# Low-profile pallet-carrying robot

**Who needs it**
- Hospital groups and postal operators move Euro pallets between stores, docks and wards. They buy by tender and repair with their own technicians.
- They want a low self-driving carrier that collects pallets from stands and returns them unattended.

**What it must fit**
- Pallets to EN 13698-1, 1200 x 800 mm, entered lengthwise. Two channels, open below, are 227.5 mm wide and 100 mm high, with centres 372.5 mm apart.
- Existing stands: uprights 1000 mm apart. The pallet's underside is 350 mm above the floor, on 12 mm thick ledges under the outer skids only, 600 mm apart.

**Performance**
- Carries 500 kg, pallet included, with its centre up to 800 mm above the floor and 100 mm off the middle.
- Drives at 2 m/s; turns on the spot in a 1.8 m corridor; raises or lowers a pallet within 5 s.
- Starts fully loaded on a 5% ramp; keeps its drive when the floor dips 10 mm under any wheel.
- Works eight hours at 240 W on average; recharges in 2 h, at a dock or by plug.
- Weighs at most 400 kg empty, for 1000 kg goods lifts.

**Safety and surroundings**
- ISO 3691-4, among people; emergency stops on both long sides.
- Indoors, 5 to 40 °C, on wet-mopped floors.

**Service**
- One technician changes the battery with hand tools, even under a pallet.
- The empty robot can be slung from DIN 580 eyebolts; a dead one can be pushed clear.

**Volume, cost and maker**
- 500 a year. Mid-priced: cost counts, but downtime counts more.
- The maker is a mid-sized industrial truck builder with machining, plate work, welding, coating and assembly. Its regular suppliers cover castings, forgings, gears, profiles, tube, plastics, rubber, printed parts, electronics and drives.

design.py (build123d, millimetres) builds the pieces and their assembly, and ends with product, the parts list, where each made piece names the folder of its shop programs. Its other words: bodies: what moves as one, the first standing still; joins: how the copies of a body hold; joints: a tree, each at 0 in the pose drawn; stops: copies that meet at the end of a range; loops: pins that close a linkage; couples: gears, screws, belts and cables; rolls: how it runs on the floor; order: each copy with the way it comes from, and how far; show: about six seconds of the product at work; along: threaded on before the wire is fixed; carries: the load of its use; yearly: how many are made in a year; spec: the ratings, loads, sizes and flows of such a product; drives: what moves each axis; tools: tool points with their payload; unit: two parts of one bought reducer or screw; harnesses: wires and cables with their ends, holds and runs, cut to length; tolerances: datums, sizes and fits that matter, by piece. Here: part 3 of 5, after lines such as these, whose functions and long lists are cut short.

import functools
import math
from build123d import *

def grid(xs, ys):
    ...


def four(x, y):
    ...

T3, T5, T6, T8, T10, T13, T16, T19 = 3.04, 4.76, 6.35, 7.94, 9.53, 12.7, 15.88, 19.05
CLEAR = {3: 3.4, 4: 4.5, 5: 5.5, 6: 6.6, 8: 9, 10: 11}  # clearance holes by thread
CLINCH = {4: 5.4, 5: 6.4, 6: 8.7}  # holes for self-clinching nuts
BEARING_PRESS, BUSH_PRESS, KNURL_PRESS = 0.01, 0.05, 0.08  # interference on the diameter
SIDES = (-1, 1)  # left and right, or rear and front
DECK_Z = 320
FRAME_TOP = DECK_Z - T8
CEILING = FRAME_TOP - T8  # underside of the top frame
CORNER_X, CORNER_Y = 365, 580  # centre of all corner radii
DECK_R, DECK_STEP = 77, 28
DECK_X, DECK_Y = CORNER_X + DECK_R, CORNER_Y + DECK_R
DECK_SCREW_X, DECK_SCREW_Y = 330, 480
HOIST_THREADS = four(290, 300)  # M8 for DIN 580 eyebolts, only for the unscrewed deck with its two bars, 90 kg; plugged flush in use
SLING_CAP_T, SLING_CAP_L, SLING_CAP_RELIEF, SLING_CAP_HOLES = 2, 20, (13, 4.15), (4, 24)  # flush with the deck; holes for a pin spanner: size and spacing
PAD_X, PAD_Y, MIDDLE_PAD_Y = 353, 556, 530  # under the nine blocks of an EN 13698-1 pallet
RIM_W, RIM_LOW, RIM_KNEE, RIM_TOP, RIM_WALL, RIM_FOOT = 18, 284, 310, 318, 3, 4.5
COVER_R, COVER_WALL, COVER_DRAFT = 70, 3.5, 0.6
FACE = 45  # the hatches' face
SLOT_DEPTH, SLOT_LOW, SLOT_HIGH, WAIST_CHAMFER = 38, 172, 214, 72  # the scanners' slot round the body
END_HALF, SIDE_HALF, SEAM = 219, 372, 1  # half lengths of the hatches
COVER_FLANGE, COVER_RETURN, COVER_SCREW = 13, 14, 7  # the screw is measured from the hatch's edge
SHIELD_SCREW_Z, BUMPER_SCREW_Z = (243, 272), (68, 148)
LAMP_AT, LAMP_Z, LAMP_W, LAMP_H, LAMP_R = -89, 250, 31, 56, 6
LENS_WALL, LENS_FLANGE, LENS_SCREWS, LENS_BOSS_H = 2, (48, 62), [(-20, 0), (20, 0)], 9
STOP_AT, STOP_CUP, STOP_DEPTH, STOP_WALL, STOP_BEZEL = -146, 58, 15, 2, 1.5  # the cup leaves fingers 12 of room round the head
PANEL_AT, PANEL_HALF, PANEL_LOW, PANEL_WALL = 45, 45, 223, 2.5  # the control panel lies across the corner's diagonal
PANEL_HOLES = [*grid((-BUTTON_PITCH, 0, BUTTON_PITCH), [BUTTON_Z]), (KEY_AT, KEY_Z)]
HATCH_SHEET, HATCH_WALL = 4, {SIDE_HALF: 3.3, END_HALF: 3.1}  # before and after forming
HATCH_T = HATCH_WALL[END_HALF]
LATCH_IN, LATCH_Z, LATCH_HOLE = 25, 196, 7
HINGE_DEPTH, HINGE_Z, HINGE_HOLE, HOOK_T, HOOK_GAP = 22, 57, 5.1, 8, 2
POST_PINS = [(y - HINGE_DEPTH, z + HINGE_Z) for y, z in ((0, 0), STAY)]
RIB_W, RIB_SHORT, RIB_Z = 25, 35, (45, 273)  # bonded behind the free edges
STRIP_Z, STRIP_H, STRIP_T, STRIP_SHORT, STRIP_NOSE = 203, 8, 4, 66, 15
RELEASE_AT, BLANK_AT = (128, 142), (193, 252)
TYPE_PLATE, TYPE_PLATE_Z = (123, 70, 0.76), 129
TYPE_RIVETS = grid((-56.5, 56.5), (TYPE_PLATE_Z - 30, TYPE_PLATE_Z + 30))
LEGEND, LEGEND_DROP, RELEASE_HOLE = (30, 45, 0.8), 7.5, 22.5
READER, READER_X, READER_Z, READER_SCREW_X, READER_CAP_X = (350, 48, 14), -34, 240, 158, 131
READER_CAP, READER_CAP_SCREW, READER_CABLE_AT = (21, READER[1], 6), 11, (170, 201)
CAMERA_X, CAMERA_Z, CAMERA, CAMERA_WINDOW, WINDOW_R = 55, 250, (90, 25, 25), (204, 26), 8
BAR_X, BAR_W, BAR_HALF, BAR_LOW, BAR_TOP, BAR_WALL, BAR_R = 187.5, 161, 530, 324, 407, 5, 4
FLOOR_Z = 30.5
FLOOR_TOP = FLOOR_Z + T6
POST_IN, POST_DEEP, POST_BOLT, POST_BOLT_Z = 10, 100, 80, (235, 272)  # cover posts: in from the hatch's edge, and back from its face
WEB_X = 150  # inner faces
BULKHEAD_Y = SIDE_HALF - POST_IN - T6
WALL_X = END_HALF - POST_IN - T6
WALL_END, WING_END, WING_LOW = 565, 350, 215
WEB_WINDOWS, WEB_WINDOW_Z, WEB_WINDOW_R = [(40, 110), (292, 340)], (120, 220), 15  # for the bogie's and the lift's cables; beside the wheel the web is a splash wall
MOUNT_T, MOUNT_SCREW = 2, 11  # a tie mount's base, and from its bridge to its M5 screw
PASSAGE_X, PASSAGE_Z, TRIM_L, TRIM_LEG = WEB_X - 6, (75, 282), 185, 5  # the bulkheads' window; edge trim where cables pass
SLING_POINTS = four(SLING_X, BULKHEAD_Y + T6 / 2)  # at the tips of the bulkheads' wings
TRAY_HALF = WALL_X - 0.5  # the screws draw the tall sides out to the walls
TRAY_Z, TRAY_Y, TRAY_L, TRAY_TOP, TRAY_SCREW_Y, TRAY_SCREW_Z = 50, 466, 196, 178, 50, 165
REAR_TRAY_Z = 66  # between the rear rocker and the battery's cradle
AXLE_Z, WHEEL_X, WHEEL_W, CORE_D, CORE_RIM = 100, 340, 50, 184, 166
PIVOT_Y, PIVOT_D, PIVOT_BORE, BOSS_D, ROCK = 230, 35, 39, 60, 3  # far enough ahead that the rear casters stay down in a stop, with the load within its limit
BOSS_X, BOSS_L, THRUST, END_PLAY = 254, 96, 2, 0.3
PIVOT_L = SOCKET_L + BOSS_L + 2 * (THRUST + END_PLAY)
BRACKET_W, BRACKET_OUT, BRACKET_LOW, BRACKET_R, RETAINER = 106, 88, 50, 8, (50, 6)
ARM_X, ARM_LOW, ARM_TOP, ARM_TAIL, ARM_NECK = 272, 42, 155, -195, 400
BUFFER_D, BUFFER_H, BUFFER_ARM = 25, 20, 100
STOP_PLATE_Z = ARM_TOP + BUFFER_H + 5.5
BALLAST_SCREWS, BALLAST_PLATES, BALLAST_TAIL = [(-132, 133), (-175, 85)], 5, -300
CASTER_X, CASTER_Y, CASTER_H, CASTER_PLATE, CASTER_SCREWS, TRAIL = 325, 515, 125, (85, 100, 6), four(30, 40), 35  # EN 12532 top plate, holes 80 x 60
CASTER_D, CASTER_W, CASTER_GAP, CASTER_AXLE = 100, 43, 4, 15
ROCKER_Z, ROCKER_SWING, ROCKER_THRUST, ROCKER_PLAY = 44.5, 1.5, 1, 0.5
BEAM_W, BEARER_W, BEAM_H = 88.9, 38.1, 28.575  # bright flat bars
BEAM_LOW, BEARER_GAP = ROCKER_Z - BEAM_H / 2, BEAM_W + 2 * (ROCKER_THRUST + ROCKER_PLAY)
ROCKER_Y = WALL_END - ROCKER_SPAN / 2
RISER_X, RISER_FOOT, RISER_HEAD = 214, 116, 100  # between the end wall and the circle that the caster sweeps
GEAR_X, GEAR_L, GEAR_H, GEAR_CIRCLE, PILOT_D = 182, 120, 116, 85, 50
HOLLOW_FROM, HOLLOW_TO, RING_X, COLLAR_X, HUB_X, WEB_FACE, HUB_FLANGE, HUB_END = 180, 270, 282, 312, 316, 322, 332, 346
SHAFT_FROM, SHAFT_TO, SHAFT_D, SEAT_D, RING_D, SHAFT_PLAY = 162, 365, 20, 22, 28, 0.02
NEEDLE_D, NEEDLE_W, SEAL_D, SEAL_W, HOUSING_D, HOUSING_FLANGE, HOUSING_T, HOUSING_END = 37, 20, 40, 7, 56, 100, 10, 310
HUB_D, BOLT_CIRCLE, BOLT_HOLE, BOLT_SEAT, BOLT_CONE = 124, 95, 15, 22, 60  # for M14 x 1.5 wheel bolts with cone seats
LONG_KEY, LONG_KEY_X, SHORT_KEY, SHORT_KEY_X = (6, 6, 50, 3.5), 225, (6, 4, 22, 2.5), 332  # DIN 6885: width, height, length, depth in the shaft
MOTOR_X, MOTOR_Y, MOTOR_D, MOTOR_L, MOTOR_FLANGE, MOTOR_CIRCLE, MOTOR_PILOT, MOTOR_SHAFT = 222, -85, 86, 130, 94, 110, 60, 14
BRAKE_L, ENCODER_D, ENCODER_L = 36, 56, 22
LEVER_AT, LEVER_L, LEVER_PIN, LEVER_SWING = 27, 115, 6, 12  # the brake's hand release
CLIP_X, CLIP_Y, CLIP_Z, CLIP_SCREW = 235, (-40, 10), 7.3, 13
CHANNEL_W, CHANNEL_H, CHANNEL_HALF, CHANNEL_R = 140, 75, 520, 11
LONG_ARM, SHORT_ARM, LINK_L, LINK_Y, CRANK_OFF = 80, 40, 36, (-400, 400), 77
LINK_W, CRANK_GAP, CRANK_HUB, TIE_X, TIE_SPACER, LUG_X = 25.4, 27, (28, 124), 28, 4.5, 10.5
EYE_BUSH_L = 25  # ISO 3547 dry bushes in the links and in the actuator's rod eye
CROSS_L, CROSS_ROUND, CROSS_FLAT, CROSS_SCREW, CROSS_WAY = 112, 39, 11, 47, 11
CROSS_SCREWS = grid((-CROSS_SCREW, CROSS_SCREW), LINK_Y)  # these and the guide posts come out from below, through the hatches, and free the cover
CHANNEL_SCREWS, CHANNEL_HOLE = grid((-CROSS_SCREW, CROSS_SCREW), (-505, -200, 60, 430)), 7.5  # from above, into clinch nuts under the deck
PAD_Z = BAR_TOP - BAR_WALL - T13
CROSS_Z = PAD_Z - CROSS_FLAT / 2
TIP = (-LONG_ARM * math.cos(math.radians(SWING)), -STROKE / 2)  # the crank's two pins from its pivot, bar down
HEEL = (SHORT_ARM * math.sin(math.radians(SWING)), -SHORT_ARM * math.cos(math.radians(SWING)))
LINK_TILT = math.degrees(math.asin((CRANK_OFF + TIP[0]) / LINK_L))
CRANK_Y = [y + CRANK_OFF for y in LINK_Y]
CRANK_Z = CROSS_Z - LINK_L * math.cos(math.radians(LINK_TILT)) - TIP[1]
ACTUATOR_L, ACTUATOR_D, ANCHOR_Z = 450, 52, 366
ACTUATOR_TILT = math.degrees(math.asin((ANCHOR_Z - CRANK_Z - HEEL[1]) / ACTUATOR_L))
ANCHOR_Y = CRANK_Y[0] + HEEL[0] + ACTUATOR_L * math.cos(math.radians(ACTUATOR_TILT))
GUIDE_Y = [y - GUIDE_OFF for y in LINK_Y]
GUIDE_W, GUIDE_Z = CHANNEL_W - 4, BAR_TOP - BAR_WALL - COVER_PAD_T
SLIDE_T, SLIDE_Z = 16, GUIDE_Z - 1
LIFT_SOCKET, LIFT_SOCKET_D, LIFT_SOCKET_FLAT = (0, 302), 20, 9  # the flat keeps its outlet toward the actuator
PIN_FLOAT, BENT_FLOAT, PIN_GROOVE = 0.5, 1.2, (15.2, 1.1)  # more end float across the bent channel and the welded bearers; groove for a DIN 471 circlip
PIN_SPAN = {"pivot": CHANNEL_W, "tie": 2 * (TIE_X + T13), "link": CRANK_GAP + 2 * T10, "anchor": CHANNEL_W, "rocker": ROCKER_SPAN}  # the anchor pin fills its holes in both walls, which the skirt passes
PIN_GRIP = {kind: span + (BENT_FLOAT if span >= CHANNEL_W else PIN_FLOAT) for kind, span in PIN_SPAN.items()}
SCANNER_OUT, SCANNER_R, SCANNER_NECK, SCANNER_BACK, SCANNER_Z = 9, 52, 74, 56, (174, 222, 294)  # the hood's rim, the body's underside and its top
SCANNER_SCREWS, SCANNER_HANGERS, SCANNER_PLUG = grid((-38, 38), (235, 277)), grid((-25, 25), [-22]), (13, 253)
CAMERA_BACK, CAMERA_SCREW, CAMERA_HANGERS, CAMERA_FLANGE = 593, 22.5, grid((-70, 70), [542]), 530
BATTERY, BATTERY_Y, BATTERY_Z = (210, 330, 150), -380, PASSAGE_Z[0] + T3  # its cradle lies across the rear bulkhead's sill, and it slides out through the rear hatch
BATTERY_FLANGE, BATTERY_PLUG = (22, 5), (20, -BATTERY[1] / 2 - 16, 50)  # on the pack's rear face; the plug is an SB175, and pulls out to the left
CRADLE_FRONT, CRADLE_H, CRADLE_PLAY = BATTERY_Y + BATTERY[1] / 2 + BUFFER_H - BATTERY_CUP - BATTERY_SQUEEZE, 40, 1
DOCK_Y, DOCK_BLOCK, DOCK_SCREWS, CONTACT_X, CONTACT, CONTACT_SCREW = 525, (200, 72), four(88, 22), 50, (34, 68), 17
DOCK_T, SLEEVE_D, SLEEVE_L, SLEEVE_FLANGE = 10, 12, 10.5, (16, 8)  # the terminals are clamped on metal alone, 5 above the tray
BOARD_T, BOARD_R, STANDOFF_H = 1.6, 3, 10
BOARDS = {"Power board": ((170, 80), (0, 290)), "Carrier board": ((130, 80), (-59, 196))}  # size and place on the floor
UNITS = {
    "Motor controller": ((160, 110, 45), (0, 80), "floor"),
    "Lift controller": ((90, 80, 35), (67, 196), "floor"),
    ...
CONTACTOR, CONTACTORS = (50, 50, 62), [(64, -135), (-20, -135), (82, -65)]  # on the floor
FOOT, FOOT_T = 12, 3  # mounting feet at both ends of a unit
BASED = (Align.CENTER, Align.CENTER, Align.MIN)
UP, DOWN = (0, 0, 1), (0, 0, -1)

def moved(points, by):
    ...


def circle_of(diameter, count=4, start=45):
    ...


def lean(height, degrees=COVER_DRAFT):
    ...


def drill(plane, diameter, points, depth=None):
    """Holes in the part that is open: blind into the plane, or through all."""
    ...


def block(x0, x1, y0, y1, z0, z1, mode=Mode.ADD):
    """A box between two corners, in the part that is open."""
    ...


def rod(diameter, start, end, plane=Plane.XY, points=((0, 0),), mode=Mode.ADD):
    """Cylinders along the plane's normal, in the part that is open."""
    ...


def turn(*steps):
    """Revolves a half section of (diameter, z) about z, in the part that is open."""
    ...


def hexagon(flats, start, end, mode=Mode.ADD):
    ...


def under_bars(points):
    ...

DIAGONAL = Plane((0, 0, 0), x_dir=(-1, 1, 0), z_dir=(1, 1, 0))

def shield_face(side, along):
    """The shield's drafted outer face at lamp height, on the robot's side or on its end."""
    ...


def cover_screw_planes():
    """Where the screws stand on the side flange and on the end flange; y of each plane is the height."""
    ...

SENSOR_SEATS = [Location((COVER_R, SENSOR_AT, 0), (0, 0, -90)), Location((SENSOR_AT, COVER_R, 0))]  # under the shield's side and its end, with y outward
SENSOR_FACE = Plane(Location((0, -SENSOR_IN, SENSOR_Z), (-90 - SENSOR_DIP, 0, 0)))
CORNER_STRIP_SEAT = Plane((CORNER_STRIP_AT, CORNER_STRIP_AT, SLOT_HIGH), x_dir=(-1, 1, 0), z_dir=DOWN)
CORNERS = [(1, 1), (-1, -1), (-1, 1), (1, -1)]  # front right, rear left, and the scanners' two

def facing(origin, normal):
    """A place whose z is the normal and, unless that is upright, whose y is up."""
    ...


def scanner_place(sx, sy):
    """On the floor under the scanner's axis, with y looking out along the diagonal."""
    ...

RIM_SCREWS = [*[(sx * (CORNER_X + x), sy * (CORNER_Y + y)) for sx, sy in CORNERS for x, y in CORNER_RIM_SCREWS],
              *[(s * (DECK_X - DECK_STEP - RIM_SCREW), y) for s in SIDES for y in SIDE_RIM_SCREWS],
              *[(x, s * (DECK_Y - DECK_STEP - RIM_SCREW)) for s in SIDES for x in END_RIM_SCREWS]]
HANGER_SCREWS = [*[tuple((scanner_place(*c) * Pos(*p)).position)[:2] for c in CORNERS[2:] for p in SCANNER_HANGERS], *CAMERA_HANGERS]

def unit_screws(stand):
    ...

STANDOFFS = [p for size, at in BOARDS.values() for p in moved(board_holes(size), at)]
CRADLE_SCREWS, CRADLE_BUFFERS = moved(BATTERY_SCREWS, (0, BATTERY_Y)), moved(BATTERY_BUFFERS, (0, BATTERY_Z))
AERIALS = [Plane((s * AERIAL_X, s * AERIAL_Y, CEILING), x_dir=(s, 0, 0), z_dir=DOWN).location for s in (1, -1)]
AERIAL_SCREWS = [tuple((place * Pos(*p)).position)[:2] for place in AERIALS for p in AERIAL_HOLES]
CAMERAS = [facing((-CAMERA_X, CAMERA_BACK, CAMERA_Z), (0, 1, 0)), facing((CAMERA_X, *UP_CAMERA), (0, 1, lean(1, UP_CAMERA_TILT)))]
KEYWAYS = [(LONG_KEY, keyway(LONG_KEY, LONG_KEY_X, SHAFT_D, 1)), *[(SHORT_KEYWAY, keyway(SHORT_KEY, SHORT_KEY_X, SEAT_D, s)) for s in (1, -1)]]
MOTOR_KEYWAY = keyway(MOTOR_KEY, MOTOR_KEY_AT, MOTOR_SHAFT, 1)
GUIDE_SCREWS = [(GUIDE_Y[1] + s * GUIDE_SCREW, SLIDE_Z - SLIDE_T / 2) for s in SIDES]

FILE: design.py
def window_trim(span):
    """The same trim, bent round a web's window; its ends meet at the top."""
    width, height = span[1] - span[0], WEB_WINDOW_Z[1] - WEB_WINDOW_Z[0]
    with BuildPart() as trim:
        for inner, half, mode in ((1.3, T6 / 2 + 1, Mode.ADD), (0.3, T6 / 2, Mode.SUBTRACT)):
            with BuildSketch():
                RectangleRounded(width + 2 * TRIM_LEG, height + 2 * TRIM_LEG, WEB_WINDOW_R + TRIM_LEG)
                RectangleRounded(width - 2 * inner, height - 2 * inner, WEB_WINDOW_R - inner, mode=Mode.SUBTRACT)
            extrude(amount=half, both=True, mode=mode)
        block(-0.5, 0.5, 0, height, -T6, T6, Mode.SUBTRACT)
    return trim.part


def tie_bridge():
    """In the part that is open: the bundle runs along x, and the tie passes under the bridge."""
    Box(10, 6, 5, align=BASED)
    block(-2.7, 2.7, -3, 3, MOUNT_T, 3.6, Mode.SUBTRACT)


def make_tie_mount():
    with BuildPart() as mount:
        with BuildSketch(), Locations((-MOUNT_SCREW / 2, 0)):
            RectangleRounded(MOUNT_SCREW + 12, 12, 3)
        extrude(amount=MOUNT_T)
        drill(Plane.XY, CLEAR[5], [(-MOUNT_SCREW, 0)])
        tie_bridge()
    return mount.part


def make_adhesive_mount():
    with BuildPart() as mount:
        Box(19, 19, MOUNT_T, align=BASED)
        tie_bridge()
    return mount.part


# ---------------------------------------------------------------- standard parts

def screw(d, length, head, key, top):
    with BuildPart() as part:
        turn((0, -length), (d - 1, -length), (d, 0.5 - length), *head, (0, top))
        if key:
            hexagon(key, top - 0.45 * d, top, Mode.SUBTRACT)
    return part.part


def cap_screw(d, length):
    head, key = {3: (5.5, 2.5), 4: (7, 3), 5: (8.5, 4), 6: (10, 5), 8: (13, 6), 10: (16, 8)}[d]
    return screw(d, length, [(d, 0), (head, 0), (head, 0.9 * d), (head - 0.2 * d, d)], key, d)


def button_screw(d, length):
    head, key = {4: (7.6, 2.5), 5: (9.5, 3), 6: (10.5, 4), 8: (14, 5)}[d]
    return screw(d, length, [(d, 0), (head, 0), (head, 0.1 * d), (0.8 * head, 0.35 * d), (0.5 * head, 0.55 * d)], key, 0.55 * d)


def sunk_screw(d, length):
    return screw(d, length, [(d, -0.62 * d), (2.24 * d, 0)], {6: 4, 8: 5}[d], 0)


def set_screw(d, length):
    return screw(d, length, [(d, 0)], d / 2, 0)


def tapping_screw(d, length):
    return screw(d, length, [(d, 0), (1.9 * d, 0), (1.9 * d, 0.48 * d), (1.24 * d, 0.83 * d)], 2, 0.83 * d)


def hex_bolt(d, length, flats, high):
    with BuildPart() as bolt:
        add(screw(d, length, [(d, 0)], 0, 0))
        hexagon(flats, 0, high)
    return bolt.part


def make_wheel_bolt():
    with BuildPart() as bolt:
        add(screw(14, 24, [(14, lean(7 - BOLT_SEAT / 2, 90 - BOLT_CONE / 2)), (BOLT_SEAT, 0), (BOLT_SEAT, 2)], 0, 2))
        hexagon(17, 2, 12)
    return bolt.part


def nut(d, flats, high):
    with BuildPart() as part:
        hexagon(flats, 0, high)
        drill(Plane.XY, d, [(0, 0)])
    return part.part


def lock_nut(d):
    flats, high, top = {4: (7, 3.2, 5), 5: (8, 4.7, 6.2), 6: (10, 5.2, 7), 8: (13, 6.8, 9.2)}[d]
    with BuildPart() as part:
        add(nut(d, flats, high))
        turn((d, high), (0.94 * flats, high), (0.8 * flats, top), (d, top))
    return part.part


def clinch_nut(d):
    body, high = {4: (7.9, 2), 5: (8.7, 2), 6: (11, 4)}[d]
    with BuildPart() as part:
        turn((d, -0.9), (CLINCH[d], -0.9), (CLINCH[d], 0), (body, 0), (body, high), (d, high))
    return part.part


def flange_nut(d, flats, flange):
    with BuildPart() as part:
        add(nut(d, flats, d))
        turn((d, 0), (flange, 0), (flange, 2), (flats - 1, 4), (d, 4))
    return part.part


def ring(outer, bore, length):
    with BuildPart() as part:
        turn((bore, 0), (outer, 0), (outer, length), (bore, length))
    return part.part


def flanged_bush(bore, outer, length, flange):
    wall = (outer - bore) / 2
    with BuildPart() as bush:
        turn((bore, wall - length), (outer - 0.5, wall - length), (outer + BUSH_PRESS, wall + 0.8 - length), (outer + BUSH_PRESS, 0), (flange, 0), (flange, wall), (bore, wall))
    return bush.part


def make_shaft_seal():
    with BuildPart() as seal:
        turn((RING_D + 3, 0), (SEAL_D + BUSH_PRESS, 0), (SEAL_D + BUSH_PRESS, SEAL_W), (SEAL_D - 3, SEAL_W), (SEAL_D - 3, 2), (RING_D + 5, 2), (RING_D + 4, 6), (RING_D, 6), (RING_D, 4.5))
    return seal.part


def parallel_key(key):
    with BuildPart() as part:
        with BuildSketch():
            SlotOverall(key[2], key[0])
        extrude(amount=key[1])
    return part.part


def make_short_key():
    with BuildPart() as key:
        Box(SHORT_KEY[2], *SHORT_KEY[:2], align=BASED)
    return key.part


def make_hinge_pin():
    return screw(5, 9.5, [(5, 0), (6, 0), (6, 12), (10, 12), (10, 16.5)], 3, 16.5)


def make_latch_receptacle():
    with BuildPart() as receptacle:
        turn((6, -T3), (10 + KNURL_PRESS, -T3), (10 + KNURL_PRESS, 0), (13, 0), (13, 10), (6, 10))
    return receptacle.part


def make_quarter_turn_stud():
    return screw(6, 16, [(6, 0), (18, 0), (18, 2), (15, 3.5)], 4, 3.5)


def make_button_latch():
    return screw(6, 16, [(6, 0), (19, 0), (19, 3), (15, 3), (15, 7, 1.5)], 0, 7)


def make_standoff():
    with BuildPart() as standoff:
        hexagon(5.5, 0, STANDOFF_H)
        rod(3, -6, 0)
        drill(Plane.XY.offset(STANDOFF_H), 3, [(0, 0)], 7)
    return standoff.part


# ---------------------------------------------------------------- units from their makers' data sheets

P_CLIP_D = 10  # diameter of the cable, pipe or hose that it holds
P_CLIP_W = 12  # width of the steel band
P_CLIP_T = 0.8  # thickness of the band
P_CLIP_LINER = 1.5  # thickness of the rubber under the band
P_CLIP_BEND = 1.5  # inner radius of the upper leg's bend
P_CLIP_HOLE = 5.3  # screw hole
P_CLIP_HX = 13.0  # from the bundle's axis to the screw
P_CLIP_END = 19.0  # from the bundle's axis to the legs' end
P_CLIP_RUN = 5.34  # straight rubber on the lower leg
P_CLIP_ARC = 285  # how far the rubber goes round the loop
P_CLIP_WIDE = 14.4  # width over the rubber


def make_p_clip_band():
    r, b = P_CLIP_D / 2 + P_CLIP_LINER + P_CLIP_T / 2, P_CLIP_BEND + P_CLIP_T / 2  # to the middle of the band: the loop, the upper leg's bend
    zl, zu = r + P_CLIP_T / 2, 1.5 * P_CLIP_T + 0.2
    fall = math.asin((zl - zu - b) / (r + b))
    xb = (r + b) * math.cos(fall)
    deg = math.degrees(fall)
    with BuildPart() as band:
        with BuildLine(Plane.XZ) as path:
            Line((P_CLIP_END, P_CLIP_T / 2), (0, P_CLIP_T / 2))
            CenterArc((0, zl), r, -90, -270 - deg)
            CenterArc((xb, zu + b), b, 180 - deg, 90 + deg)
            Line((xb, zu), (P_CLIP_END, zu))
        with BuildSketch(Plane(origin=(P_CLIP_END, 0, P_CLIP_T / 2), x_dir=(0, 1, 0), z_dir=(-1, 0, 0))):
            Rectangle(P_CLIP_W, P_CLIP_T)
        sweep(path=path.line)
        with Locations((P_CLIP_HX, 0)):
            Cylinder(P_CLIP_HOLE / 2, 10, mode=Mode.SUBTRACT)
        fillet(band.edges().filter_by(Axis.Z).group_by(Axis.X)[-1], 0.4 * P_CLIP_W)  # the legs' rounded ends
    return band.part


def make_p_clip_liner():
    r = P_CLIP_D / 2 + P_CLIP_LINER  # the band's inside
    zl = r + P_CLIP_T
    with BuildPart() as liner:
        with BuildSketch(Plane.YZ) as channel:  # a channel that grips the band's edges
            with Locations((0, (P_CLIP_T + P_CLIP_LINER - 0.8) / 2)):
                Rectangle(P_CLIP_WIDE, P_CLIP_T + P_CLIP_LINER + 0.8)
            with Locations((0, P_CLIP_T / 2)):
                Rectangle(P_CLIP_W + 0.1, P_CLIP_T + 0.1, mode=Mode.SUBTRACT)
            with Locations((0, -0.5)):
                Rectangle(P_CLIP_W - 4, 1.2, mode=Mode.SUBTRACT)
        extrude(amount=P_CLIP_RUN)
        revolve(channel.sketch, axis=Axis((0, 0, zl), (0, 1, 0)), revolution_arc=P_CLIP_ARC)
        split(bisect_by=Plane.XY)  # the screw presses the lips flat on the face below
    return liner.part


EMERGENCY_STOP_D = 16  # threaded body in the hole
EMERGENCY_STOP_COLLAR = 20  # collar diameter
EMERGENCY_STOP_COLLAR_H = 5  # collar height
EMERGENCY_STOP_HEAD = 30  # mushroom head diameter
EMERGENCY_STOP_HEAD_H = 14  # head height
EMERGENCY_STOP_RISE = 27  # head's top above the panel, without a key
EMERGENCY_STOP_TRAVEL = 4  # travel to the latch
EMERGENCY_STOP_KEY_D = 0  # lock barrel in the head, 0 for twist release
EMERGENCY_STOP_PANEL = 2  # panel thickness that it is drawn for
EMERGENCY_STOP_MAX_PANEL = 3.5  # thickest panel
EMERGENCY_STOP_NUT = 20  # fixing ring diameter
EMERGENCY_STOP_NUT_H = 4  # fixing ring height
EMERGENCY_STOP_DEEP = 28  # depth behind the panel's front, without solder tabs
EMERGENCY_STOP_BLOCK_W = 8.8  # width of one contact block
EMERGENCY_STOP_BLOCK_L = 17.8  # length of the contact blocks
EMERGENCY_STOP_BLOCKS = 2  # contact blocks side by side
EMERGENCY_STOP_SCREW = 0  # head of a terminal screw, turned from behind (0: solder tabs)
EMERGENCY_STOP_TERM_W = 2.8  # solder tab's width (0: screw terminals)
EMERGENCY_STOP_TERM_T = 0.5  # solder tab's thickness
EMERGENCY_STOP_TERM_L = 6  # solder tab's length


def make_emergency_stop_body():
    with BuildPart() as body:
        Cylinder(EMERGENCY_STOP_COLLAR / 2, EMERGENCY_STOP_COLLAR_H, align=(Align.CENTER, Align.CENTER, Align.MIN))
        fillet(body.edges().group_by(Axis.Z)[-1], 1.2)
        Cylinder(EMERGENCY_STOP_D / 2, EMERGENCY_STOP_MAX_PANEL + EMERGENCY_STOP_NUT_H + 2, rotation=(180, 0, 0), align=(Align.CENTER, Align.CENTER, Align.MIN))
        with Locations((0, 0, EMERGENCY_STOP_COLLAR_H)):
            Cylinder(0.41 * EMERGENCY_STOP_D + 0.15, 2 * EMERGENCY_STOP_TRAVEL + 2, mode=Mode.SUBTRACT)  # the head's stem slides here
    return body.part


def make_emergency_stop_head():
    with BuildPart() as head:
        with Locations((0, 0, EMERGENCY_STOP_RISE - EMERGENCY_STOP_HEAD_H / 2)):
            Cylinder(EMERGENCY_STOP_HEAD / 2, EMERGENCY_STOP_HEAD_H)
        fillet(head.edges().group_by(Axis.Z)[-1], 0.5 * EMERGENCY_STOP_HEAD_H)
        fillet(head.edges().group_by(Axis.Z)[0], 1.5)
        with Locations((0, 0, EMERGENCY_STOP_COLLAR_H - 0.8)):
            Cylinder(0.41 * EMERGENCY_STOP_D, EMERGENCY_STOP_RISE - EMERGENCY_STOP_COLLAR_H - 2, align=(Align.CENTER, Align.CENTER, Align.MIN))
        if EMERGENCY_STOP_KEY_D:
            with Locations((0, 0, EMERGENCY_STOP_RISE - 1)):
                Cylinder(EMERGENCY_STOP_KEY_D / 2, 5, align=(Align.CENTER, Align.CENTER, Align.MIN))
            with Locations((0, 0, EMERGENCY_STOP_RISE + 4)):
                Box(2, 0.55 * EMERGENCY_STOP_KEY_D, 6, mode=Mode.SUBTRACT)  # keyway
        else:
            with BuildSketch(Plane.XY.offset(EMERGENCY_STOP_RISE)):  # arrows that show the way to turn
                for a in (0, 120, 240):
                    SlotArc(CenterArc((0, 0), 0.19 * EMERGENCY_STOP_HEAD, a, 60), 0.035 * EMERGENCY_STOP_HEAD)
                    with Locations(Location((0.19 * EMERGENCY_STOP_HEAD * math.cos(math.radians(a)), 0.19 * EMERGENCY_STOP_HEAD * math.sin(math.radians(a)), 0), (0, 0, a + 30))):
                        RegularPolygon(0.07 * EMERGENCY_STOP_HEAD, 3)
            extrude(amount=-0.7, mode=Mode.SUBTRACT)
    return head.part


def make_emergency_stop_nut():
    with BuildPart() as nut:
        with Locations((0, 0, -EMERGENCY_STOP_PANEL - EMERGENCY_STOP_NUT_H / 2)):
            Cylinder(EMERGENCY_STOP_NUT / 2, EMERGENCY_STOP_NUT_H)
            with PolarLocations(EMERGENCY_STOP_NUT / 2, 12):
                Cylinder(0.05 * EMERGENCY_STOP_NUT, EMERGENCY_STOP_NUT_H, mode=Mode.SUBTRACT)
            Cylinder(EMERGENCY_STOP_D / 2, EMERGENCY_STOP_NUT_H, mode=Mode.SUBTRACT)
    return nut.part


def make_emergency_stop_contacts():
    top = -EMERGENCY_STOP_MAX_PANEL - EMERGENCY_STOP_NUT_H - 2
    with BuildPart() as contacts:
        with Locations((0, 0, top - 3)):
            Box(EMERGENCY_STOP_COLLAR, EMERGENCY_STOP_COLLAR, 6)  # coupling on the body's end
        fillet(contacts.edges().filter_by(Axis.Z), 2)
        with Locations((0, 0, (top - 6 - EMERGENCY_STOP_DEEP) / 2)):
            with GridLocations(EMERGENCY_STOP_BLOCK_W, 0, EMERGENCY_STOP_BLOCKS, 1):
                Box(EMERGENCY_STOP_BLOCK_W - 0.3, EMERGENCY_STOP_BLOCK_L, EMERGENCY_STOP_DEEP + top - 6)
        if EMERGENCY_STOP_SCREW:
            with GridLocations(EMERGENCY_STOP_BLOCK_W, EMERGENCY_STOP_BLOCK_L, EMERGENCY_STOP_BLOCKS, 2):
                with Locations((0, 0, 8 - EMERGENCY_STOP_DEEP)):
                    Box(4.5, 12, 4.5, mode=Mode.SUBTRACT)  # the wire goes in at the block's end
            with GridLocations(EMERGENCY_STOP_BLOCK_W, EMERGENCY_STOP_BLOCK_L - 10, EMERGENCY_STOP_BLOCKS, 2):
                with Locations((0, 0, -EMERGENCY_STOP_DEEP)):
                    Cylinder(EMERGENCY_STOP_SCREW / 2 + 0.5, 6, mode=Mode.SUBTRACT)
                with Locations((0, 0, 2.2 - EMERGENCY_STOP_DEEP)):
                    Cylinder(EMERGENCY_STOP_SCREW / 2, 2.4)  # terminal screw, sunk
                with Locations((0, 0, 1 - EMERGENCY_STOP_DEEP)):
                    Box(EMERGENCY_STOP_SCREW, 1, 1.6, mode=Mode.SUBTRACT)
        else:
            with Locations((0, 0, -EMERGENCY_STOP_DEEP - EMERGENCY_STOP_TERM_L / 2)):
                with GridLocations(EMERGENCY_STOP_BLOCK_W, EMERGENCY_STOP_BLOCK_L - 1.6 * EMERGENCY_STOP_TERM_W, EMERGENCY_STOP_BLOCKS, 2):
                    Box(EMERGENCY_STOP_TERM_W, EMERGENCY_STOP_TERM_T, EMERGENCY_STOP_TERM_L)
    return contacts.part


PANEL_PUSH_BUTTON_BARREL = 16  # barrel thread, major diameter
PANEL_PUSH_BUTTON_HEAD = 18  # head diameter
PANEL_PUSH_BUTTON_HEAD_H = 2  # head height
PANEL_PUSH_BUTTON_BUTTON = 12  # button diameter
PANEL_PUSH_BUTTON_RAISE = 0.3  # how far the button stands above the head
PANEL_PUSH_BUTTON_TRAVEL = 2.5  # button travel
PANEL_PUSH_BUTTON_THREAD_L = 15  # threaded length behind the panel's front
PANEL_PUSH_BUTTON_DEPTH = 26  # depth behind the panel's front, without the tabs
PANEL_PUSH_BUTTON_TABS = [[-4.0, 0], [0, 0], [4.0, 0]]  # tabs' places, x and y
PANEL_PUSH_BUTTON_TAB_L = 7  # tab length
PANEL_PUSH_BUTTON_NUT = 18  # nut across flats
PANEL_PUSH_BUTTON_PANEL = 2  # panel thickness for which the nut is drawn
PANEL_PUSH_BUTTON_RING = []  # diameter of the light ring, on lit sizes


def make_panel_push_button_body():
    with BuildPart() as body:
        with Locations((0, 0, PANEL_PUSH_BUTTON_HEAD_H / 2)):
            Cylinder(PANEL_PUSH_BUTTON_HEAD / 2, PANEL_PUSH_BUTTON_HEAD_H)
        chamfer(body.edges().sort_by(Axis.Z)[-1], 0.8)
        with Locations((0, 0, -PANEL_PUSH_BUTTON_THREAD_L / 2)):
            Cylinder(PANEL_PUSH_BUTTON_BARREL / 2, PANEL_PUSH_BUTTON_THREAD_L)
        with Locations((0, 0, -PANEL_PUSH_BUTTON_DEPTH / 2)):
            Cylinder(PANEL_PUSH_BUTTON_BARREL / 2 - 1, PANEL_PUSH_BUTTON_DEPTH)  # plastic switch block
        with Locations(*[(x, y, -PANEL_PUSH_BUTTON_DEPTH - PANEL_PUSH_BUTTON_TAB_L / 2) for x, y in PANEL_PUSH_BUTTON_TABS]):
            Box(0.5, 2.2 if PANEL_PUSH_BUTTON_BARREL < 14 else 2.8, PANEL_PUSH_BUTTON_TAB_L)
        with Locations(*[Location((x, y, -PANEL_PUSH_BUTTON_DEPTH - PANEL_PUSH_BUTTON_TAB_L + 2), (0, 90, 0)) for x, y in PANEL_PUSH_BUTTON_TABS]):
            Cylinder(0.6, 1, mode=Mode.SUBTRACT)
        for ring in PANEL_PUSH_BUTTON_RING:  # light ring round the button
            with Locations((0, 0, PANEL_PUSH_BUTTON_HEAD_H)):
                Cylinder(ring / 2, 0.5, mode=Mode.SUBTRACT)
        with Locations((0, 0, PANEL_PUSH_BUTTON_HEAD_H - 2.6 - PANEL_PUSH_BUTTON_TRAVEL)):
            Cylinder(PANEL_PUSH_BUTTON_BUTTON / 2 + 0.1, 9, align=(Align.CENTER, Align.CENTER, Align.MIN), mode=Mode.SUBTRACT)
    return body.part


def make_panel_push_button_button():
    with BuildPart() as button:
        with Locations((0, 0, PANEL_PUSH_BUTTON_HEAD_H - 2.5)):
            Cylinder(PANEL_PUSH_BUTTON_BUTTON / 2, 2.5 + PANEL_PUSH_BUTTON_RAISE, align=(Align.CENTER, Align.CENTER, Align.MIN))
        fillet(button.edges().sort_by(Axis.Z)[-1], 0.25)
    return button.part


def make_panel_push_button_nut():
    with BuildPart() as nut:
        with BuildSketch(Plane.XY.offset(-PANEL_PUSH_BUTTON_PANEL)):
            RegularPolygon(PANEL_PUSH_BUTTON_NUT / 2, 6, major_radius=False)
            Circle(PANEL_PUSH_BUTTON_BARREL / 2 + 0.04, mode=Mode.SUBTRACT)
        extrude(amount=-3)
    return nut.part


EXTERNAL_CIRCLIP_T = 1  # ring thickness
EXTERNAL_CIRCLIP_LUG = 3.7  # height of the lugs, across the ring
EXTERNAL_CIRCLIP_B = 2.2  # ring's width opposite the gap
EXTERNAL_CIRCLIP_HOLE = 1.7  # plier holes
EXTERNAL_CIRCLIP_WIDE = 3.4  # width of a lug, along the ring
EXTERNAL_CIRCLIP_GROOVE = 15.2  # groove diameter
EXTERNAL_CIRCLIP_GAP = 3.3  # gap between the lugs, fitted


def make_external_circlip_ring():
    inner = EXTERNAL_CIRCLIP_GROOVE / 2  # it sits on the groove's floor
    across = EXTERNAL_CIRCLIP_GAP / 2 + EXTERNAL_CIRCLIP_WIDE / 2  # from the middle to a plier hole
    with BuildPart() as ring:
        with BuildSketch() as flat:
            with Locations((0, 0.2 * EXTERNAL_CIRCLIP_B)):
                Circle(inner + 0.8 * EXTERNAL_CIRCLIP_B)  # off centre: the ring thins towards its lugs
            with Locations((-across, -0.6 * inner), (across, -0.6 * inner)):
                Rectangle(EXTERNAL_CIRCLIP_WIDE, inner + EXTERNAL_CIRCLIP_LUG, align=(Align.CENTER, Align.MAX))
            Circle(inner + EXTERNAL_CIRCLIP_LUG, mode=Mode.INTERSECT)
            Circle(inner, mode=Mode.SUBTRACT)
            Rectangle(EXTERNAL_CIRCLIP_GAP, inner + 2 * EXTERNAL_CIRCLIP_LUG, align=(Align.CENTER, Align.MAX), mode=Mode.SUBTRACT)
            fillet(flat.vertices(), 0.15 * EXTERNAL_CIRCLIP_B)
            down = math.sqrt((inner + EXTERNAL_CIRCLIP_LUG - EXTERNAL_CIRCLIP_HOLE) ** 2 - across**2)
            with Locations((-across, -down), (across, -down)):
                Circle(EXTERNAL_CIRCLIP_HOLE / 2, mode=Mode.SUBTRACT)  # for the pliers
        extrude(amount=EXTERNAL_CIRCLIP_T)
    return ring.part


BLIND_RIVET_D = 2.4  # body diameter
BLIND_RIVET_GRIP = HATCH_T + TYPE_PLATE[2]  # stack that it is set in
BLIND_RIVET_HEAD = 5  # head diameter
BLIND_RIVET_RIM = 0.35  # thickness of the head's rim, over the sheet
BLIND_RIVET_CROWN = 1  # height of the head over the sheet
BLIND_RIVET_SINK = 0.0  # depth of the 120 degree countersink, 0 for a dome head
BLIND_RIVET_BULB = 3.5  # diameter of the set blind end
BLIND_RIVET_MANDREL = 1.55  # mandrel diameter


def make_blind_rivet_body():
    bore, back = BLIND_RIVET_MANDREL / 2, -BLIND_RIVET_GRIP
    with BuildPart() as body:
        with BuildSketch(Plane.XZ):
            with BuildLine():
                Polyline((BLIND_RIVET_HEAD / 2, BLIND_RIVET_RIM), (BLIND_RIVET_HEAD / 2, 0), (BLIND_RIVET_D / 2, -BLIND_RIVET_SINK), (BLIND_RIVET_D / 2, back))
                Spline((BLIND_RIVET_D / 2, back), (BLIND_RIVET_BULB / 2, back - 0.4 * BLIND_RIVET_D), (0.54 * BLIND_RIVET_D, back - BLIND_RIVET_D), tangents=((1, 0), (-0.2, -1)))  # swollen by the mandrel
                Polyline((0.54 * BLIND_RIVET_D, back - BLIND_RIVET_D), (bore, back - BLIND_RIVET_D), (bore, BLIND_RIVET_CROWN))
                ThreePointArc((bore, BLIND_RIVET_CROWN), (0.32 * BLIND_RIVET_HEAD, BLIND_RIVET_RIM + 0.72 * (BLIND_RIVET_CROWN - BLIND_RIVET_RIM)), (BLIND_RIVET_HEAD / 2, BLIND_RIVET_RIM))
            make_face()
        revolve(axis=Axis.Z)
    return body.part


def make_blind_rivet_mandrel():
    top, tail = 0.3 * BLIND_RIVET_CROWN, -BLIND_RIVET_GRIP - BLIND_RIVET_D
    with BuildPart() as mandrel:
        with Locations((0, 0, (top + tail) / 2)):
            Cylinder(BLIND_RIVET_MANDREL / 2, top - tail)  # broken off inside the head
        with Locations((0, 0, tail - 0.2 * BLIND_RIVET_D)):
            Cylinder(0.46 * BLIND_RIVET_D, 0.4 * BLIND_RIVET_D)
        fillet(mandrel.edges().group_by(Axis.Z)[0], 0.25 * BLIND_RIVET_D)
    return mandrel.part


# ---------------------------------------------------------------- where each copy stands; left comes before right, and rear before front

def axial(s, x=0, y=0, z=AXLE_Z):
    """On a cross axis of side s, with z pointing outward and x forward."""
    return Plane((s * x, y, z), x_dir=(0, 1, 0), z_dir=(s, 0, 0)).location


def inward(s, x, y=0, z=AXLE_Z):
    return axial(s, x, y, z) * Rot(X=180)


def lengthwise(s, x, t, y=0, z=0):
    """An upright plate along the robot, from x to x + t out on side s."""
    return Plane((x if s > 0 else -x - t, y, z), x_dir=(0, 1, 0), z_dir=(1, 0, 0)).location


def crosswise(s, y, t):
    """An upright plate across the robot, from y to y + t, with its own x toward side s."""
    return facing((0, y + t * (s > 0), 0), (0, -s, 0))


def level(sx, sy, x, y, z, t):
    """A level plate from z to z + t, with its own x and y toward the corner (sx, sy)."""
    return Plane((sx * x, sy * y, z + t * (sx != sy)), x_dir=(sx, 0, 0), z_dir=(0, 0, sx * sy)).location


def upon(points, z, way=UP):
    return [facing((x, y, z), way) for x, y in points]


def in_corner(corner, plane, x=0, y=0, z=0):
    """A point of a plane that is drawn about the front right corner, taken to any corner."""
    (sx, sy), p, n = corner, plane.from_local_coords((x, y, z)), plane.z_dir
    return facing((sx * (CORNER_X + p.X), sy * (CORNER_Y + p.Y), p.Z), (sx * n.X, sy * n.Y, n.Z))


def on_hatch(k, x, z, depth=0):
    return HATCHES[k][0] * facing((x, -depth, z), (0, 1, 0))


def in_bars(*places):
    return [Pos(s * BAR_X) * place for s in SIDES for place in places]


def pin_place(kind, y, z):
    return axial(1, PIN_SPAN[kind] / 2 + PIN_FLOAT - PIN_GRIP[kind], y, z)


COVERS = [Location((sx * CORNER_X, sy * CORNER_Y, 0), (0, 0, 90 - 90 * sy)) for sx, sy in CORNERS]
HATCHES = [(Rot(Z=angle) * Pos(0, out + FACE), half) for angle, out, half in ((90, CORNER_X, SIDE_HALF), (-90, CORNER_X, SIDE_HALF), (180, CORNER_Y, END_HALF), (0, CORNER_Y, END_HALF))]
POSTS = [(place * Pos(s * (half - POST_IN)), s) for place, half in HATCHES for s in SIDES]
LATCHES = [on_hatch(k, s * (half - LATCH_IN), LATCH_Z, SLOT_DEPTH) for k, (_, half) in enumerate(HATCHES) for s in SIDES]
LAMPS = [in_corner(c, shield_face(side, LAMP_AT)) for c in CORNERS for side in (True, False)]
STOPS = [in_corner(c, shield_face(True, STOP_AT)) for c in CORNERS]
SENSORS = [in_corner(c, Plane(seat * SENSOR_FACE.location)) for c in CORNERS for seat in SENSOR_SEATS]
BUTTONS = [in_corner(CORNERS[1], DIAGONAL, x, z, PANEL_AT) for x, z in PANEL_HOLES]
CASTERS = [Pos(sx * CASTER_X, sy * CASTER_Y) for sy in SIDES for sx in SIDES]
ROCKER_PIN = facing((0, -WALL_END, ROCKER_Z), (0, 1, 0))
MOTORS = [facing((s * MOTOR_X, MOTOR_Y, AXLE_Z), (0, -1, 0)) for s in SIDES]
SCANNERS = [scanner_place(*c) for c in CORNERS[2:]]
ACTUATORS = in_bars(Pos(0, ANCHOR_Y, ANCHOR_Z) * Rot(X=90 + ACTUATOR_TILT))
TIPS, HEELS = [[(y + pin[0], CRANK_Z + pin[1]) for y in CRANK_Y] for pin in (TIP, HEEL)]
PINS = {"pivot": grid(CRANK_Y, [CRANK_Z]), "tie": HEELS, "link": TIPS, "anchor": [(ANCHOR_Y, ANCHOR_Z)]}
STANDS = {"floor": FLOOR_TOP, "front": TRAY_Z, "rear": REAR_TRAY_Z}
BOARD_BACK = COVER_WALL + LENS_WALL + LENS_BOSS_H + BOARD_T
DOCK_Z = TRAY_Z - T3 - DOCK_T
SLEEVE_TOP, RING_T = SLEEVE_L + SLEEVE_FLANGE[1], 1
CONTACT_SCREWS = moved(four(CONTACT_X, CONTACT_SCREW), (0, DOCK_Y))

AT = {
    "Top frame": [Pos(Z=CEILING)],
    "Floor": [Pos(Z=FLOOR_Z)],
    "Web": [lengthwise(s, WEB_X, T6) for s in SIDES],
    "Bulkhead": [crosswise(1, y, T6) for y in (-BULKHEAD_Y - T6, BULKHEAD_Y)],
    "End wall": [Rot(Z=90 - 90 * sy) * lengthwise(sx * sy, WALL_X, T6) for sy in SIDES for sx in SIDES],
    "Lifting boss": upon(SLING_POINTS, CEILING),
    "Rocker bearer": [Pos(0, s * (BEARER_GAP + BEARER_W) / 2 - ROCKER_Y, ROCKER_Z) for s in SIDES],
    "Rocker beam": [Pos(0, -ROCKER_Y, ROCKER_Z)],
    "Rocker riser": [lengthwise(s, RISER_X, T13, -ROCKER_Y) for s in SIDES],
    "Caster shelf": [level(s, -1, CASTER_X, CASTER_Y, CASTER_H, T13) for s in SIDES],
    "Rocker bush": [facing((0, s * BEAM_W / 2 - ROCKER_Y, ROCKER_Z), (0, s, 0)) for s in SIDES],
    "Rocker pin": [ROCKER_PIN],
    "Rocker circlip": [ROCKER_PIN * Pos(Z=PIN_GRIP["rocker"] + 0.05) * Rot(Z=90)],
    "Long edge trim": [facing((x, y, sum(PASSAGE_Z) / 2), (-x, 0, 0)) for x, y in four(PASSAGE_X, BULKHEAD_Y + T6 / 2)],
    **{name: [axial(s, WEB_X + T6 / 2, sum(span) / 2, sum(WEB_WINDOW_Z) / 2) * Rot(Z=90 - 90 * s) for s in SIDES] for name, span in zip(("Wide window trim", "Narrow window trim"), WEB_WINDOWS)},
    "Battery stop": [crosswise(1, CRADLE_FRONT, T6)],
    "Battery cradle": [Pos()],
    "Cradle nut": upon(CRADLE_SCREWS, PASSAGE_Z[0], DOWN),
    "Pivot socket": [axial(s, WEB_X + T6, PIVOT_Y) for s in SIDES],
    "Pivot bracket": [facing((s * (WEB_X + T6 + BRACKET_OUT), PIVOT_Y, 0), (-s, 0, 0)) for s in SIDES],
    "Stop plate": [level(s, 1, 0, PIVOT_Y, STOP_PLATE_Z, T13) for s in SIDES],
    "Pivot pin": [axial(s, WEB_X + T6, PIVOT_Y) for s in SIDES],
    "Pivot bolt, thread lock": [inward(s, WEB_X, PIVOT_Y) for s in SIDES],
    "Buffer": upon([(s * (ARM_X + T16 / 2), PIVOT_Y + t * BUFFER_ARM) for s in SIDES for t in SIDES], STOP_PLATE_Z, DOWN),
    "Caster plate": CASTERS,
    "Caster fork": CASTERS,
    "Caster wheel": [place * axial(s, (CASTER_W + CASTER_GAP) / 2, -TRAIL, CASTER_D / 2) for place in CASTERS for s in SIDES],
    "Caster screw": [place * Pos(*p, CASTER_H + T13) for place in CASTERS for p in CASTER_SCREWS],
    "Caster nut": [place * facing((*p, CASTER_H - CASTER_PLATE[2]), DOWN) for place in CASTERS for p in CASTER_SCREWS],

    "Bogie arm": [lengthwise(s, ARM_X, T16) for s in SIDES],

    "Bogie boss": [axial(s, BOSS_X, PIVOT_Y) for s in SIDES],
    "Caster seat": [level(s, 1, CASTER_X, CASTER_Y, CASTER_H, T13) for s in SIDES],
    "Pivot bush": [place for s in SIDES for place in (inward(s, BOSS_X, PIVOT_Y), axial(s, BOSS_X + BOSS_L, PIVOT_Y))],
    "Bogie retainer": [axial(s, WEB_X + T6 + PIVOT_L, PIVOT_Y) for s in SIDES],
    "Bogie bolt, thread lock": [axial(s, WEB_X + T6 + PIVOT_L + RETAINER[1], PIVOT_Y) for s in SIDES],
    "Ballast plate": [lengthwise(s, ARM_X + T16 + k * T10, T10) for s in SIDES for k in range(BALLAST_PLATES)],
    "Ballast screw": [axial(s, ARM_X + T16 + BALLAST_PLATES * T10, *p) for s in SIDES for p in BALLAST_SCREWS],
    **{name: [axial(s) for s in SIDES] for name in ("Gearbox case", "Gearbox output", "Bearing housing", "Gear shaft", "Wheel hub", "Wheel core", "Wheel tread")},
    **{name: MOTORS for name in ("Gearbox pinion", "Motor stator", "Motor rotor")},
    "Motor key": [place * MOTOR_KEYWAY.location for place in MOTORS],
    "Motor brake": [place * Pos(Z=MOTOR_L) for place in MOTORS],
    "Brake lever": [place * Pos(Z=MOTOR_L + LEVER_AT) for place in MOTORS],
    "Motor encoder": [place * Pos(Z=MOTOR_L + BRAKE_L) for place in MOTORS],
    "Motor screw": [place * Pos(x, y, 10) for place in MOTORS for x, y in circle_of(MOTOR_CIRCLE)],
    "Housing screw": [axial(s, ARM_X + T16 + HOUSING_T) * Pos(*p) for s in SIDES for p in circle_of(GEAR_CIRCLE)],
    "Needle bearing": [axial(s, RING_X) for s in SIDES],
    "Needle inner ring": [axial(s, RING_X) for s in SIDES],
    "Shaft seal": [inward(s, HOUSING_END - 0.5) for s in SIDES],
    "Shaft bushing": [axial(s, HOLLOW_TO) for s in SIDES],
    "Long key": [axial(s) * KEYWAYS[0][1].location for s in SIDES],
    "Short key": [axial(s) * plane.location for s in SIDES for _, plane in KEYWAYS[1:]],
    "Inner lock washer": [inward(s, HOLLOW_FROM) for s in SIDES],
    "Inner lock nut": [inward(s, HOLLOW_FROM - 3.4) for s in SIDES],
    "Hub lock washer": [axial(s, HUB_END) for s in SIDES],
    "Hub lock nut": [axial(s, HUB_END + 3.4) for s in SIDES],
    "Wheel bolt, thread lock": [inward(s, WEB_FACE) * Pos(*p) for s in SIDES for p in circle_of(BOLT_CIRCLE)],
    **{name: [Location((s * CLIP_X, y, AXLE_Z + GEAR_H / 2), (0, 0, 90 - 90 * s)) for s in SIDES for y in CLIP_Y] for name in ("Cable clip", "Clip liner")},
    "Clip screw, thread lock": upon([(s * (CLIP_X + CLIP_SCREW), y) for s in SIDES for y in CLIP_Y], AXLE_Z + GEAR_H / 2 + 1.8),

    "Battery": [Pos(0, BATTERY_Y, BATTERY_Z)],
    "Battery buffer": [facing((x, CRADLE_FRONT, z), (0, -1, 0)) for x, z in CRADLE_BUFFERS],
    "Battery screw, thread lock": upon(CRADLE_SCREWS, BATTERY_Z + BATTERY_FLANGE[1]),
    **{name: [Pos(*at, STANDS[on])] for name, (_, at, on) in UNITS.items()},
    "Contactor": upon(CONTACTORS, FLOOR_TOP),
    "Unit screw, nylon patch": [place for on, z in STANDS.items() for place in upon(unit_screws(on), z + FOOT_T)],  # DIN 267-28: liquid thread lock would craze the plastic cases
    "Standoff": upon(STANDOFFS, FLOOR_TOP),
    **{name: [Pos(*at, FLOOR_TOP + STANDOFF_H)] for name, (_, at) in BOARDS.items()},
    "Board screw": upon(STANDOFFS, FLOOR_TOP + STANDOFF_H + BOARD_T),
    "Tray nut": [place for on in ("rear", "front") for place in upon(unit_screws(on), STANDS[on] - T3, DOWN)],
    "Block nut": upon(moved(DOCK_SCREWS, (0, DOCK_Y)), TRAY_Z),
    "Rear tray": [Pos(0, -TRAY_Y)],
    "Front tray": [Pos(0, TRAY_Y)],
    "Tray screw, thread lock": [inward(sx, TRAY_HALF - T3, sy * TRAY_Y + t * TRAY_SCREW_Y, TRAY_SCREW_Z) for sx in SIDES for sy in SIDES for t in SIDES],
    "Charging block": [Pos(0, DOCK_Y, DOCK_Z)],
    "Block screw": upon(moved(DOCK_SCREWS, (0, DOCK_Y)), DOCK_Z, DOWN),
    "Charging contact": upon(grid((-CONTACT_X, CONTACT_X), [DOCK_Y]), DOCK_Z, DOWN),
    "Contact screw": upon(CONTACT_SCREWS, DOCK_Z - T6, DOWN),
    "Contact sleeve": upon(CONTACT_SCREWS, DOCK_Z),
    "Terminal nut": upon(CONTACT_SCREWS[:2], DOCK_Z + SLEEVE_TOP + RING_T) + upon(CONTACT_SCREWS[2:], DOCK_Z + SLEEVE_TOP),  # the first two lie on the ring terminals
    **{name: SCANNERS for name in ("Scanner bracket", "Safety scanner", "Scanner window")},
    "Scanner screw, thread lock": [place * facing((x, -SCANNER_BACK - T5, z), (0, -1, 0)) for place in SCANNERS for x, z in SCANNER_SCREWS],
    "Camera bracket": [Pos()],
    "Depth camera": CAMERAS,
    "Camera screw": [place * Pos(s * CAMERA_SCREW, 0, -T3) * Rot(X=180) for place in CAMERAS for s in SIDES],
    "Hanger screw": upon(HANGER_SCREWS, FRAME_TOP),
    "Aerial": AERIALS,
    "Aerial screw, nylon patch": upon(AERIAL_SCREWS, CEILING - MOUNT_T, DOWN),

    "Hanger nut": upon(HANGER_SCREWS[:4], CEILING - T5, DOWN) + upon(CAMERA_HANGERS, CEILING - T3, DOWN),
    "Cover nut": [place * facing((s * (POST_IN + COVER_SCREW), -COVER_WALL - T3, z), (0, -1, 0)) for place, s in POSTS for z in SHIELD_SCREW_Z + BUMPER_SCREW_Z],
    "Hinge nut": [place * axial(s, T3, *p) for place, s in POSTS for p in POST_PINS],
    "Left post": [place for place, s in POSTS if s < 0],
    "Right post": [place for place, s in POSTS if s > 0],
    "Post screw, thread lock": [place * axial(s, T3, -POST_BOLT, z) for place, s in POSTS for z in POST_BOLT_Z],
    **{name: [place * axial(-s, 0, *p) for place, s in POSTS] for name, p in zip(("Hinge pin", "Stay pin"), POST_PINS)},
    "Latch receptacle": [place * Pos(Z=-COVER_WALL - T3) * Rot(X=180) for place in LATCHES],
    "Corner rim": COVERS[:2],
    "Scanner rim": COVERS[2:],
    "Side rim": [Rot(Z=-90 * s) * Pos(0, DECK_X - DECK_STEP) for s in SIDES],
    "End rim": [Rot(Z=90 - 90 * s) * Pos(0, DECK_Y - DECK_STEP) for s in SIDES],
    "Rim screw": upon(RIM_SCREWS, CEILING - RIM_FOOT, DOWN),
    "Corner bumper": COVERS[:2],
    "Scanner bumper": COVERS[2:],
    "Bumper screw": [in_corner(c, plane, 0, z) for c in CORNERS for plane in cover_screw_planes() for z in BUMPER_SCREW_Z],
    "Corner shield": COVERS[:1],
    "Control shield": COVERS[1:2],
    "Scanner shield": COVERS[2:],
    "Shield screw": [in_corner(c, plane, 0, z, lean(z + 4 - SLOT_HIGH)) for c in CORNERS for plane in cover_screw_planes() for z in SHIELD_SCREW_Z],
    "Lamp lens": LAMPS,
    "Proximity board": [place * Pos(Z=-BOARD_BACK) for place in LAMPS],
    "Lens screw": [place * Pos(*p, -BOARD_BACK) * Rot(X=180) for place in LAMPS for p in LENS_SCREWS],
    "Range sensor": SENSORS,
    "Corner light strip": [place * CORNER_STRIP_SEAT.location for place in COVERS[:2]],
    "Stop cup": STOPS,
    **{name: [place * Pos(Z=-STOP_DEPTH) for place in STOPS] for name in ("Emergency stop button", "Emergency stop head", "Emergency stop nut", "Emergency stop contacts")},
    "Control panel": [in_corner(CORNERS[1], DIAGONAL)],
    "Push button": BUTTONS[:3],
    **{name: [place] for name, place in zip(("Halt cap", "Restart cap", "Power cap", "Switch key"), BUTTONS)},
    "Key switch": BUTTONS[3:],
    "Button nut": [place * Pos(Z=PANEL_PUSH_BUTTON_PANEL - PANEL_WALL) for place in BUTTONS[:3]],
    "Key switch nut": [BUTTONS[3] * Pos(Z=-PANEL_WALL) * Rot(X=180)],

    "Side hatch": [place for place, _ in HATCHES[:2]],
    "Rear hatch": [HATCHES[2][0]],
    "Front hatch": [HATCHES[3][0]],
    "Hinge hook": [place * lengthwise(-s, HOOK_GAP, HOOK_T, HATCH_T - HATCH_WALL[HATCHES[k // 2][1]] - HINGE_DEPTH, HINGE_Z) for k, (place, s) in enumerate(POSTS)],
    **{name: [place * Pos(0, -HATCH_WALL[half], z) for place, half in two for z in RIB_Z] for name, two in (("Side rib", HATCHES[:2]), ("End rib", HATCHES[2:]))},
    "Quarter-turn stud": LATCHES[:4],
    "Button latch": LATCHES[4:],
    "Side light strip": [on_hatch(k, 0, STRIP_Z, SLOT_DEPTH) for k in (0, 1)],
    "End light strip": [on_hatch(k, 0, STRIP_Z, SLOT_DEPTH) for k in (2, 3)],
    "Camera window": [on_hatch(3, 0, CAMERA_Z, HATCH_T + 2)],
    "Type plate": [on_hatch(2, 0, TYPE_PLATE_Z)],
    **{name: [on_hatch(2, *p, -TYPE_PLATE[2]) for p in TYPE_RIVETS] for name in ("Plate rivet", "Rivet mandrel")},
    "Legend plate": [on_hatch(2, *RELEASE_AT)],
    "Blanking plug": [on_hatch(2, *BLANK_AT)],
    **{name: [on_hatch(2, *RELEASE_AT, -LEGEND[2])] for name in ("Brake release button", "Brake release cap")},
    "Brake release nut": [on_hatch(2, *RELEASE_AT, HATCH_T) * Rot(X=180)],
    "Tag reader": [on_hatch(2, READER_X, READER_Z)],
    "Reader cap": [on_hatch(2, READER_X + READER_CAP_X, READER_Z, -READER[2])],
    "Reader cap screw": [on_hatch(2, READER_X + READER_CAP_X, READER_Z + s * READER_CAP_SCREW, -READER[2] - READER_CAP[2]) for s in SIDES],
    "Reader screw": [on_hatch(2, READER_X + s * READER_SCREW_X, READER_Z, -READER[2]) for s in SIDES],
    "Reader nut": [on_hatch(2, READER_X + s * READER_SCREW_X, READER_Z, HATCH_T) * Rot(X=180) for s in SIDES],
    "Reader socket": [on_hatch(2, *READER_CABLE_AT, SLOT_DEPTH)],
    "Reader socket nut": [on_hatch(2, *READER_CABLE_AT, SLOT_DEPTH + HATCH_T) * Rot(X=180)],

    "Deck": [Pos(Z=FRAME_TOP)],
    "Deck screw": upon(four(DECK_SCREW_X, DECK_SCREW_Y), DECK_Z),
    "Hoist plug": upon(HOIST_THREADS, DECK_Z),
    "Boss cap": upon(SLING_POINTS, DECK_Z - SLING_CAP_T),
    "Grip pad": upon(grid((-PAD_X, PAD_X), (-PAD_Y, 0, PAD_Y)) + grid([0], (-MIDDLE_PAD_Y, 0, MIDDLE_PAD_Y)), DECK_Z),
    "Lift channel": in_bars(Pos(Z=DECK_Z)),
    "Channel screw": upon(under_bars(CHANNEL_SCREWS), DECK_Z + T6),
    "Channel nut": upon(under_bars(CHANNEL_SCREWS), FRAME_TOP, DOWN),
    "Channel end": in_bars(*[facing((0, s * CHANNEL_HALF, DECK_Z), (0, s, 0)) for s in SIDES]),
    "Anchor lug": in_bars(*[lengthwise(s, LUG_X, T10, ANCHOR_Y, ANCHOR_Z) for s in SIDES]),
    "Crank hub": in_bars(*[axial(1, 0, y, CRANK_Z) for y in CRANK_Y]),
    "Crank plate": in_bars(*[lengthwise(s, CRANK_GAP / 2, T10, y, CRANK_Z) for y in CRANK_Y for s in SIDES]),
    "Crank bush": in_bars(*[axial(s, CRANK_HUB[1] / 2, y, CRANK_Z) for y in CRANK_Y for s in SIDES]),
    "Lift link": in_bars(*[axial(1, -LINK_W / 2, *p) * Rot(Z=LINK_TILT) for p in TIPS]),
    "Link bush": in_bars(*[axial(1, -EYE_BUSH_L / 2, *p) for tip, y in zip(TIPS, LINK_Y) for p in (tip, (y, CROSS_Z))]),
    "Tie rod": in_bars(*[lengthwise(s, TIE_X, T13, (HEELS[0][0] + HEELS[1][0]) / 2, HEELS[0][1]) for s in SIDES]),
    "Tie spacer": in_bars(*[axial(s, CRANK_GAP / 2 + T10 + 0.2, *p) for p in HEELS for s in SIDES]),
    "Tie bush": in_bars(*[axial(s, TIE_X + (T13 - 12) / 2, *p) for s in SIDES for p in HEELS]),
    **{name: in_bars(*[pin_place(kind, *p) for p in PINS[kind]]) for name, kind in zip(("Crank pin", "Tie pin", "Link pin", "Anchor pin"), PINS)},
    "Circlip": in_bars(*[pin_place(kind, *p) * Pos(Z=PIN_GRIP[kind] + 0.05) * Rot(Z=90) for kind in PINS for p in PINS[kind]]),
    "Cross pin": in_bars(*[axial(1, 0, y, CROSS_Z) * Rot(Z=90) for y in LINK_Y]),
    "Cross pin screw": in_bars(*upon(CROSS_SCREWS, PAD_Z - CROSS_FLAT, DOWN)),
    "Actuator case": ACTUATORS,
    "Actuator rod": ACTUATORS,
    "Rod bush": in_bars(axial(1, -EYE_BUSH_L / 2, *HEELS[0])),
    "Lift socket": in_bars(Pos(*LIFT_SOCKET, DECK_Z + T6)),
    "Lift socket nut": in_bars(*upon([LIFT_SOCKET], DECK_Z, DOWN)),
    "Guide block": in_bars(Pos(0, GUIDE_Y[0], GUIDE_Z - T19)),
    "Guide bush": in_bars(Pos(0, GUIDE_Y[0], GUIDE_Z - (T19 + 15) / 2)),
    "Guide slide": in_bars(Pos(0, GUIDE_Y[1], SLIDE_Z - SLIDE_T)),
    "Guide screw": in_bars(*[axial(1, CHANNEL_W / 2, *p) for p in GUIDE_SCREWS]),
    "Guide post": in_bars(*upon(grid([0], GUIDE_Y), GUIDE_Z)),
    "Bar cover": in_bars(Pos()),
    "Cover pad": in_bars(*upon(grid([0], LINK_Y), BAR_TOP - BAR_WALL)),
    "Rear nose": in_bars(Pos(0, -BAR_HALF) * Rot(Z=180)),
    "Front nose": in_bars(Pos(0, BAR_HALF)),
}


def copies(name, piece):
    return [place * piece for place in AT[name]]
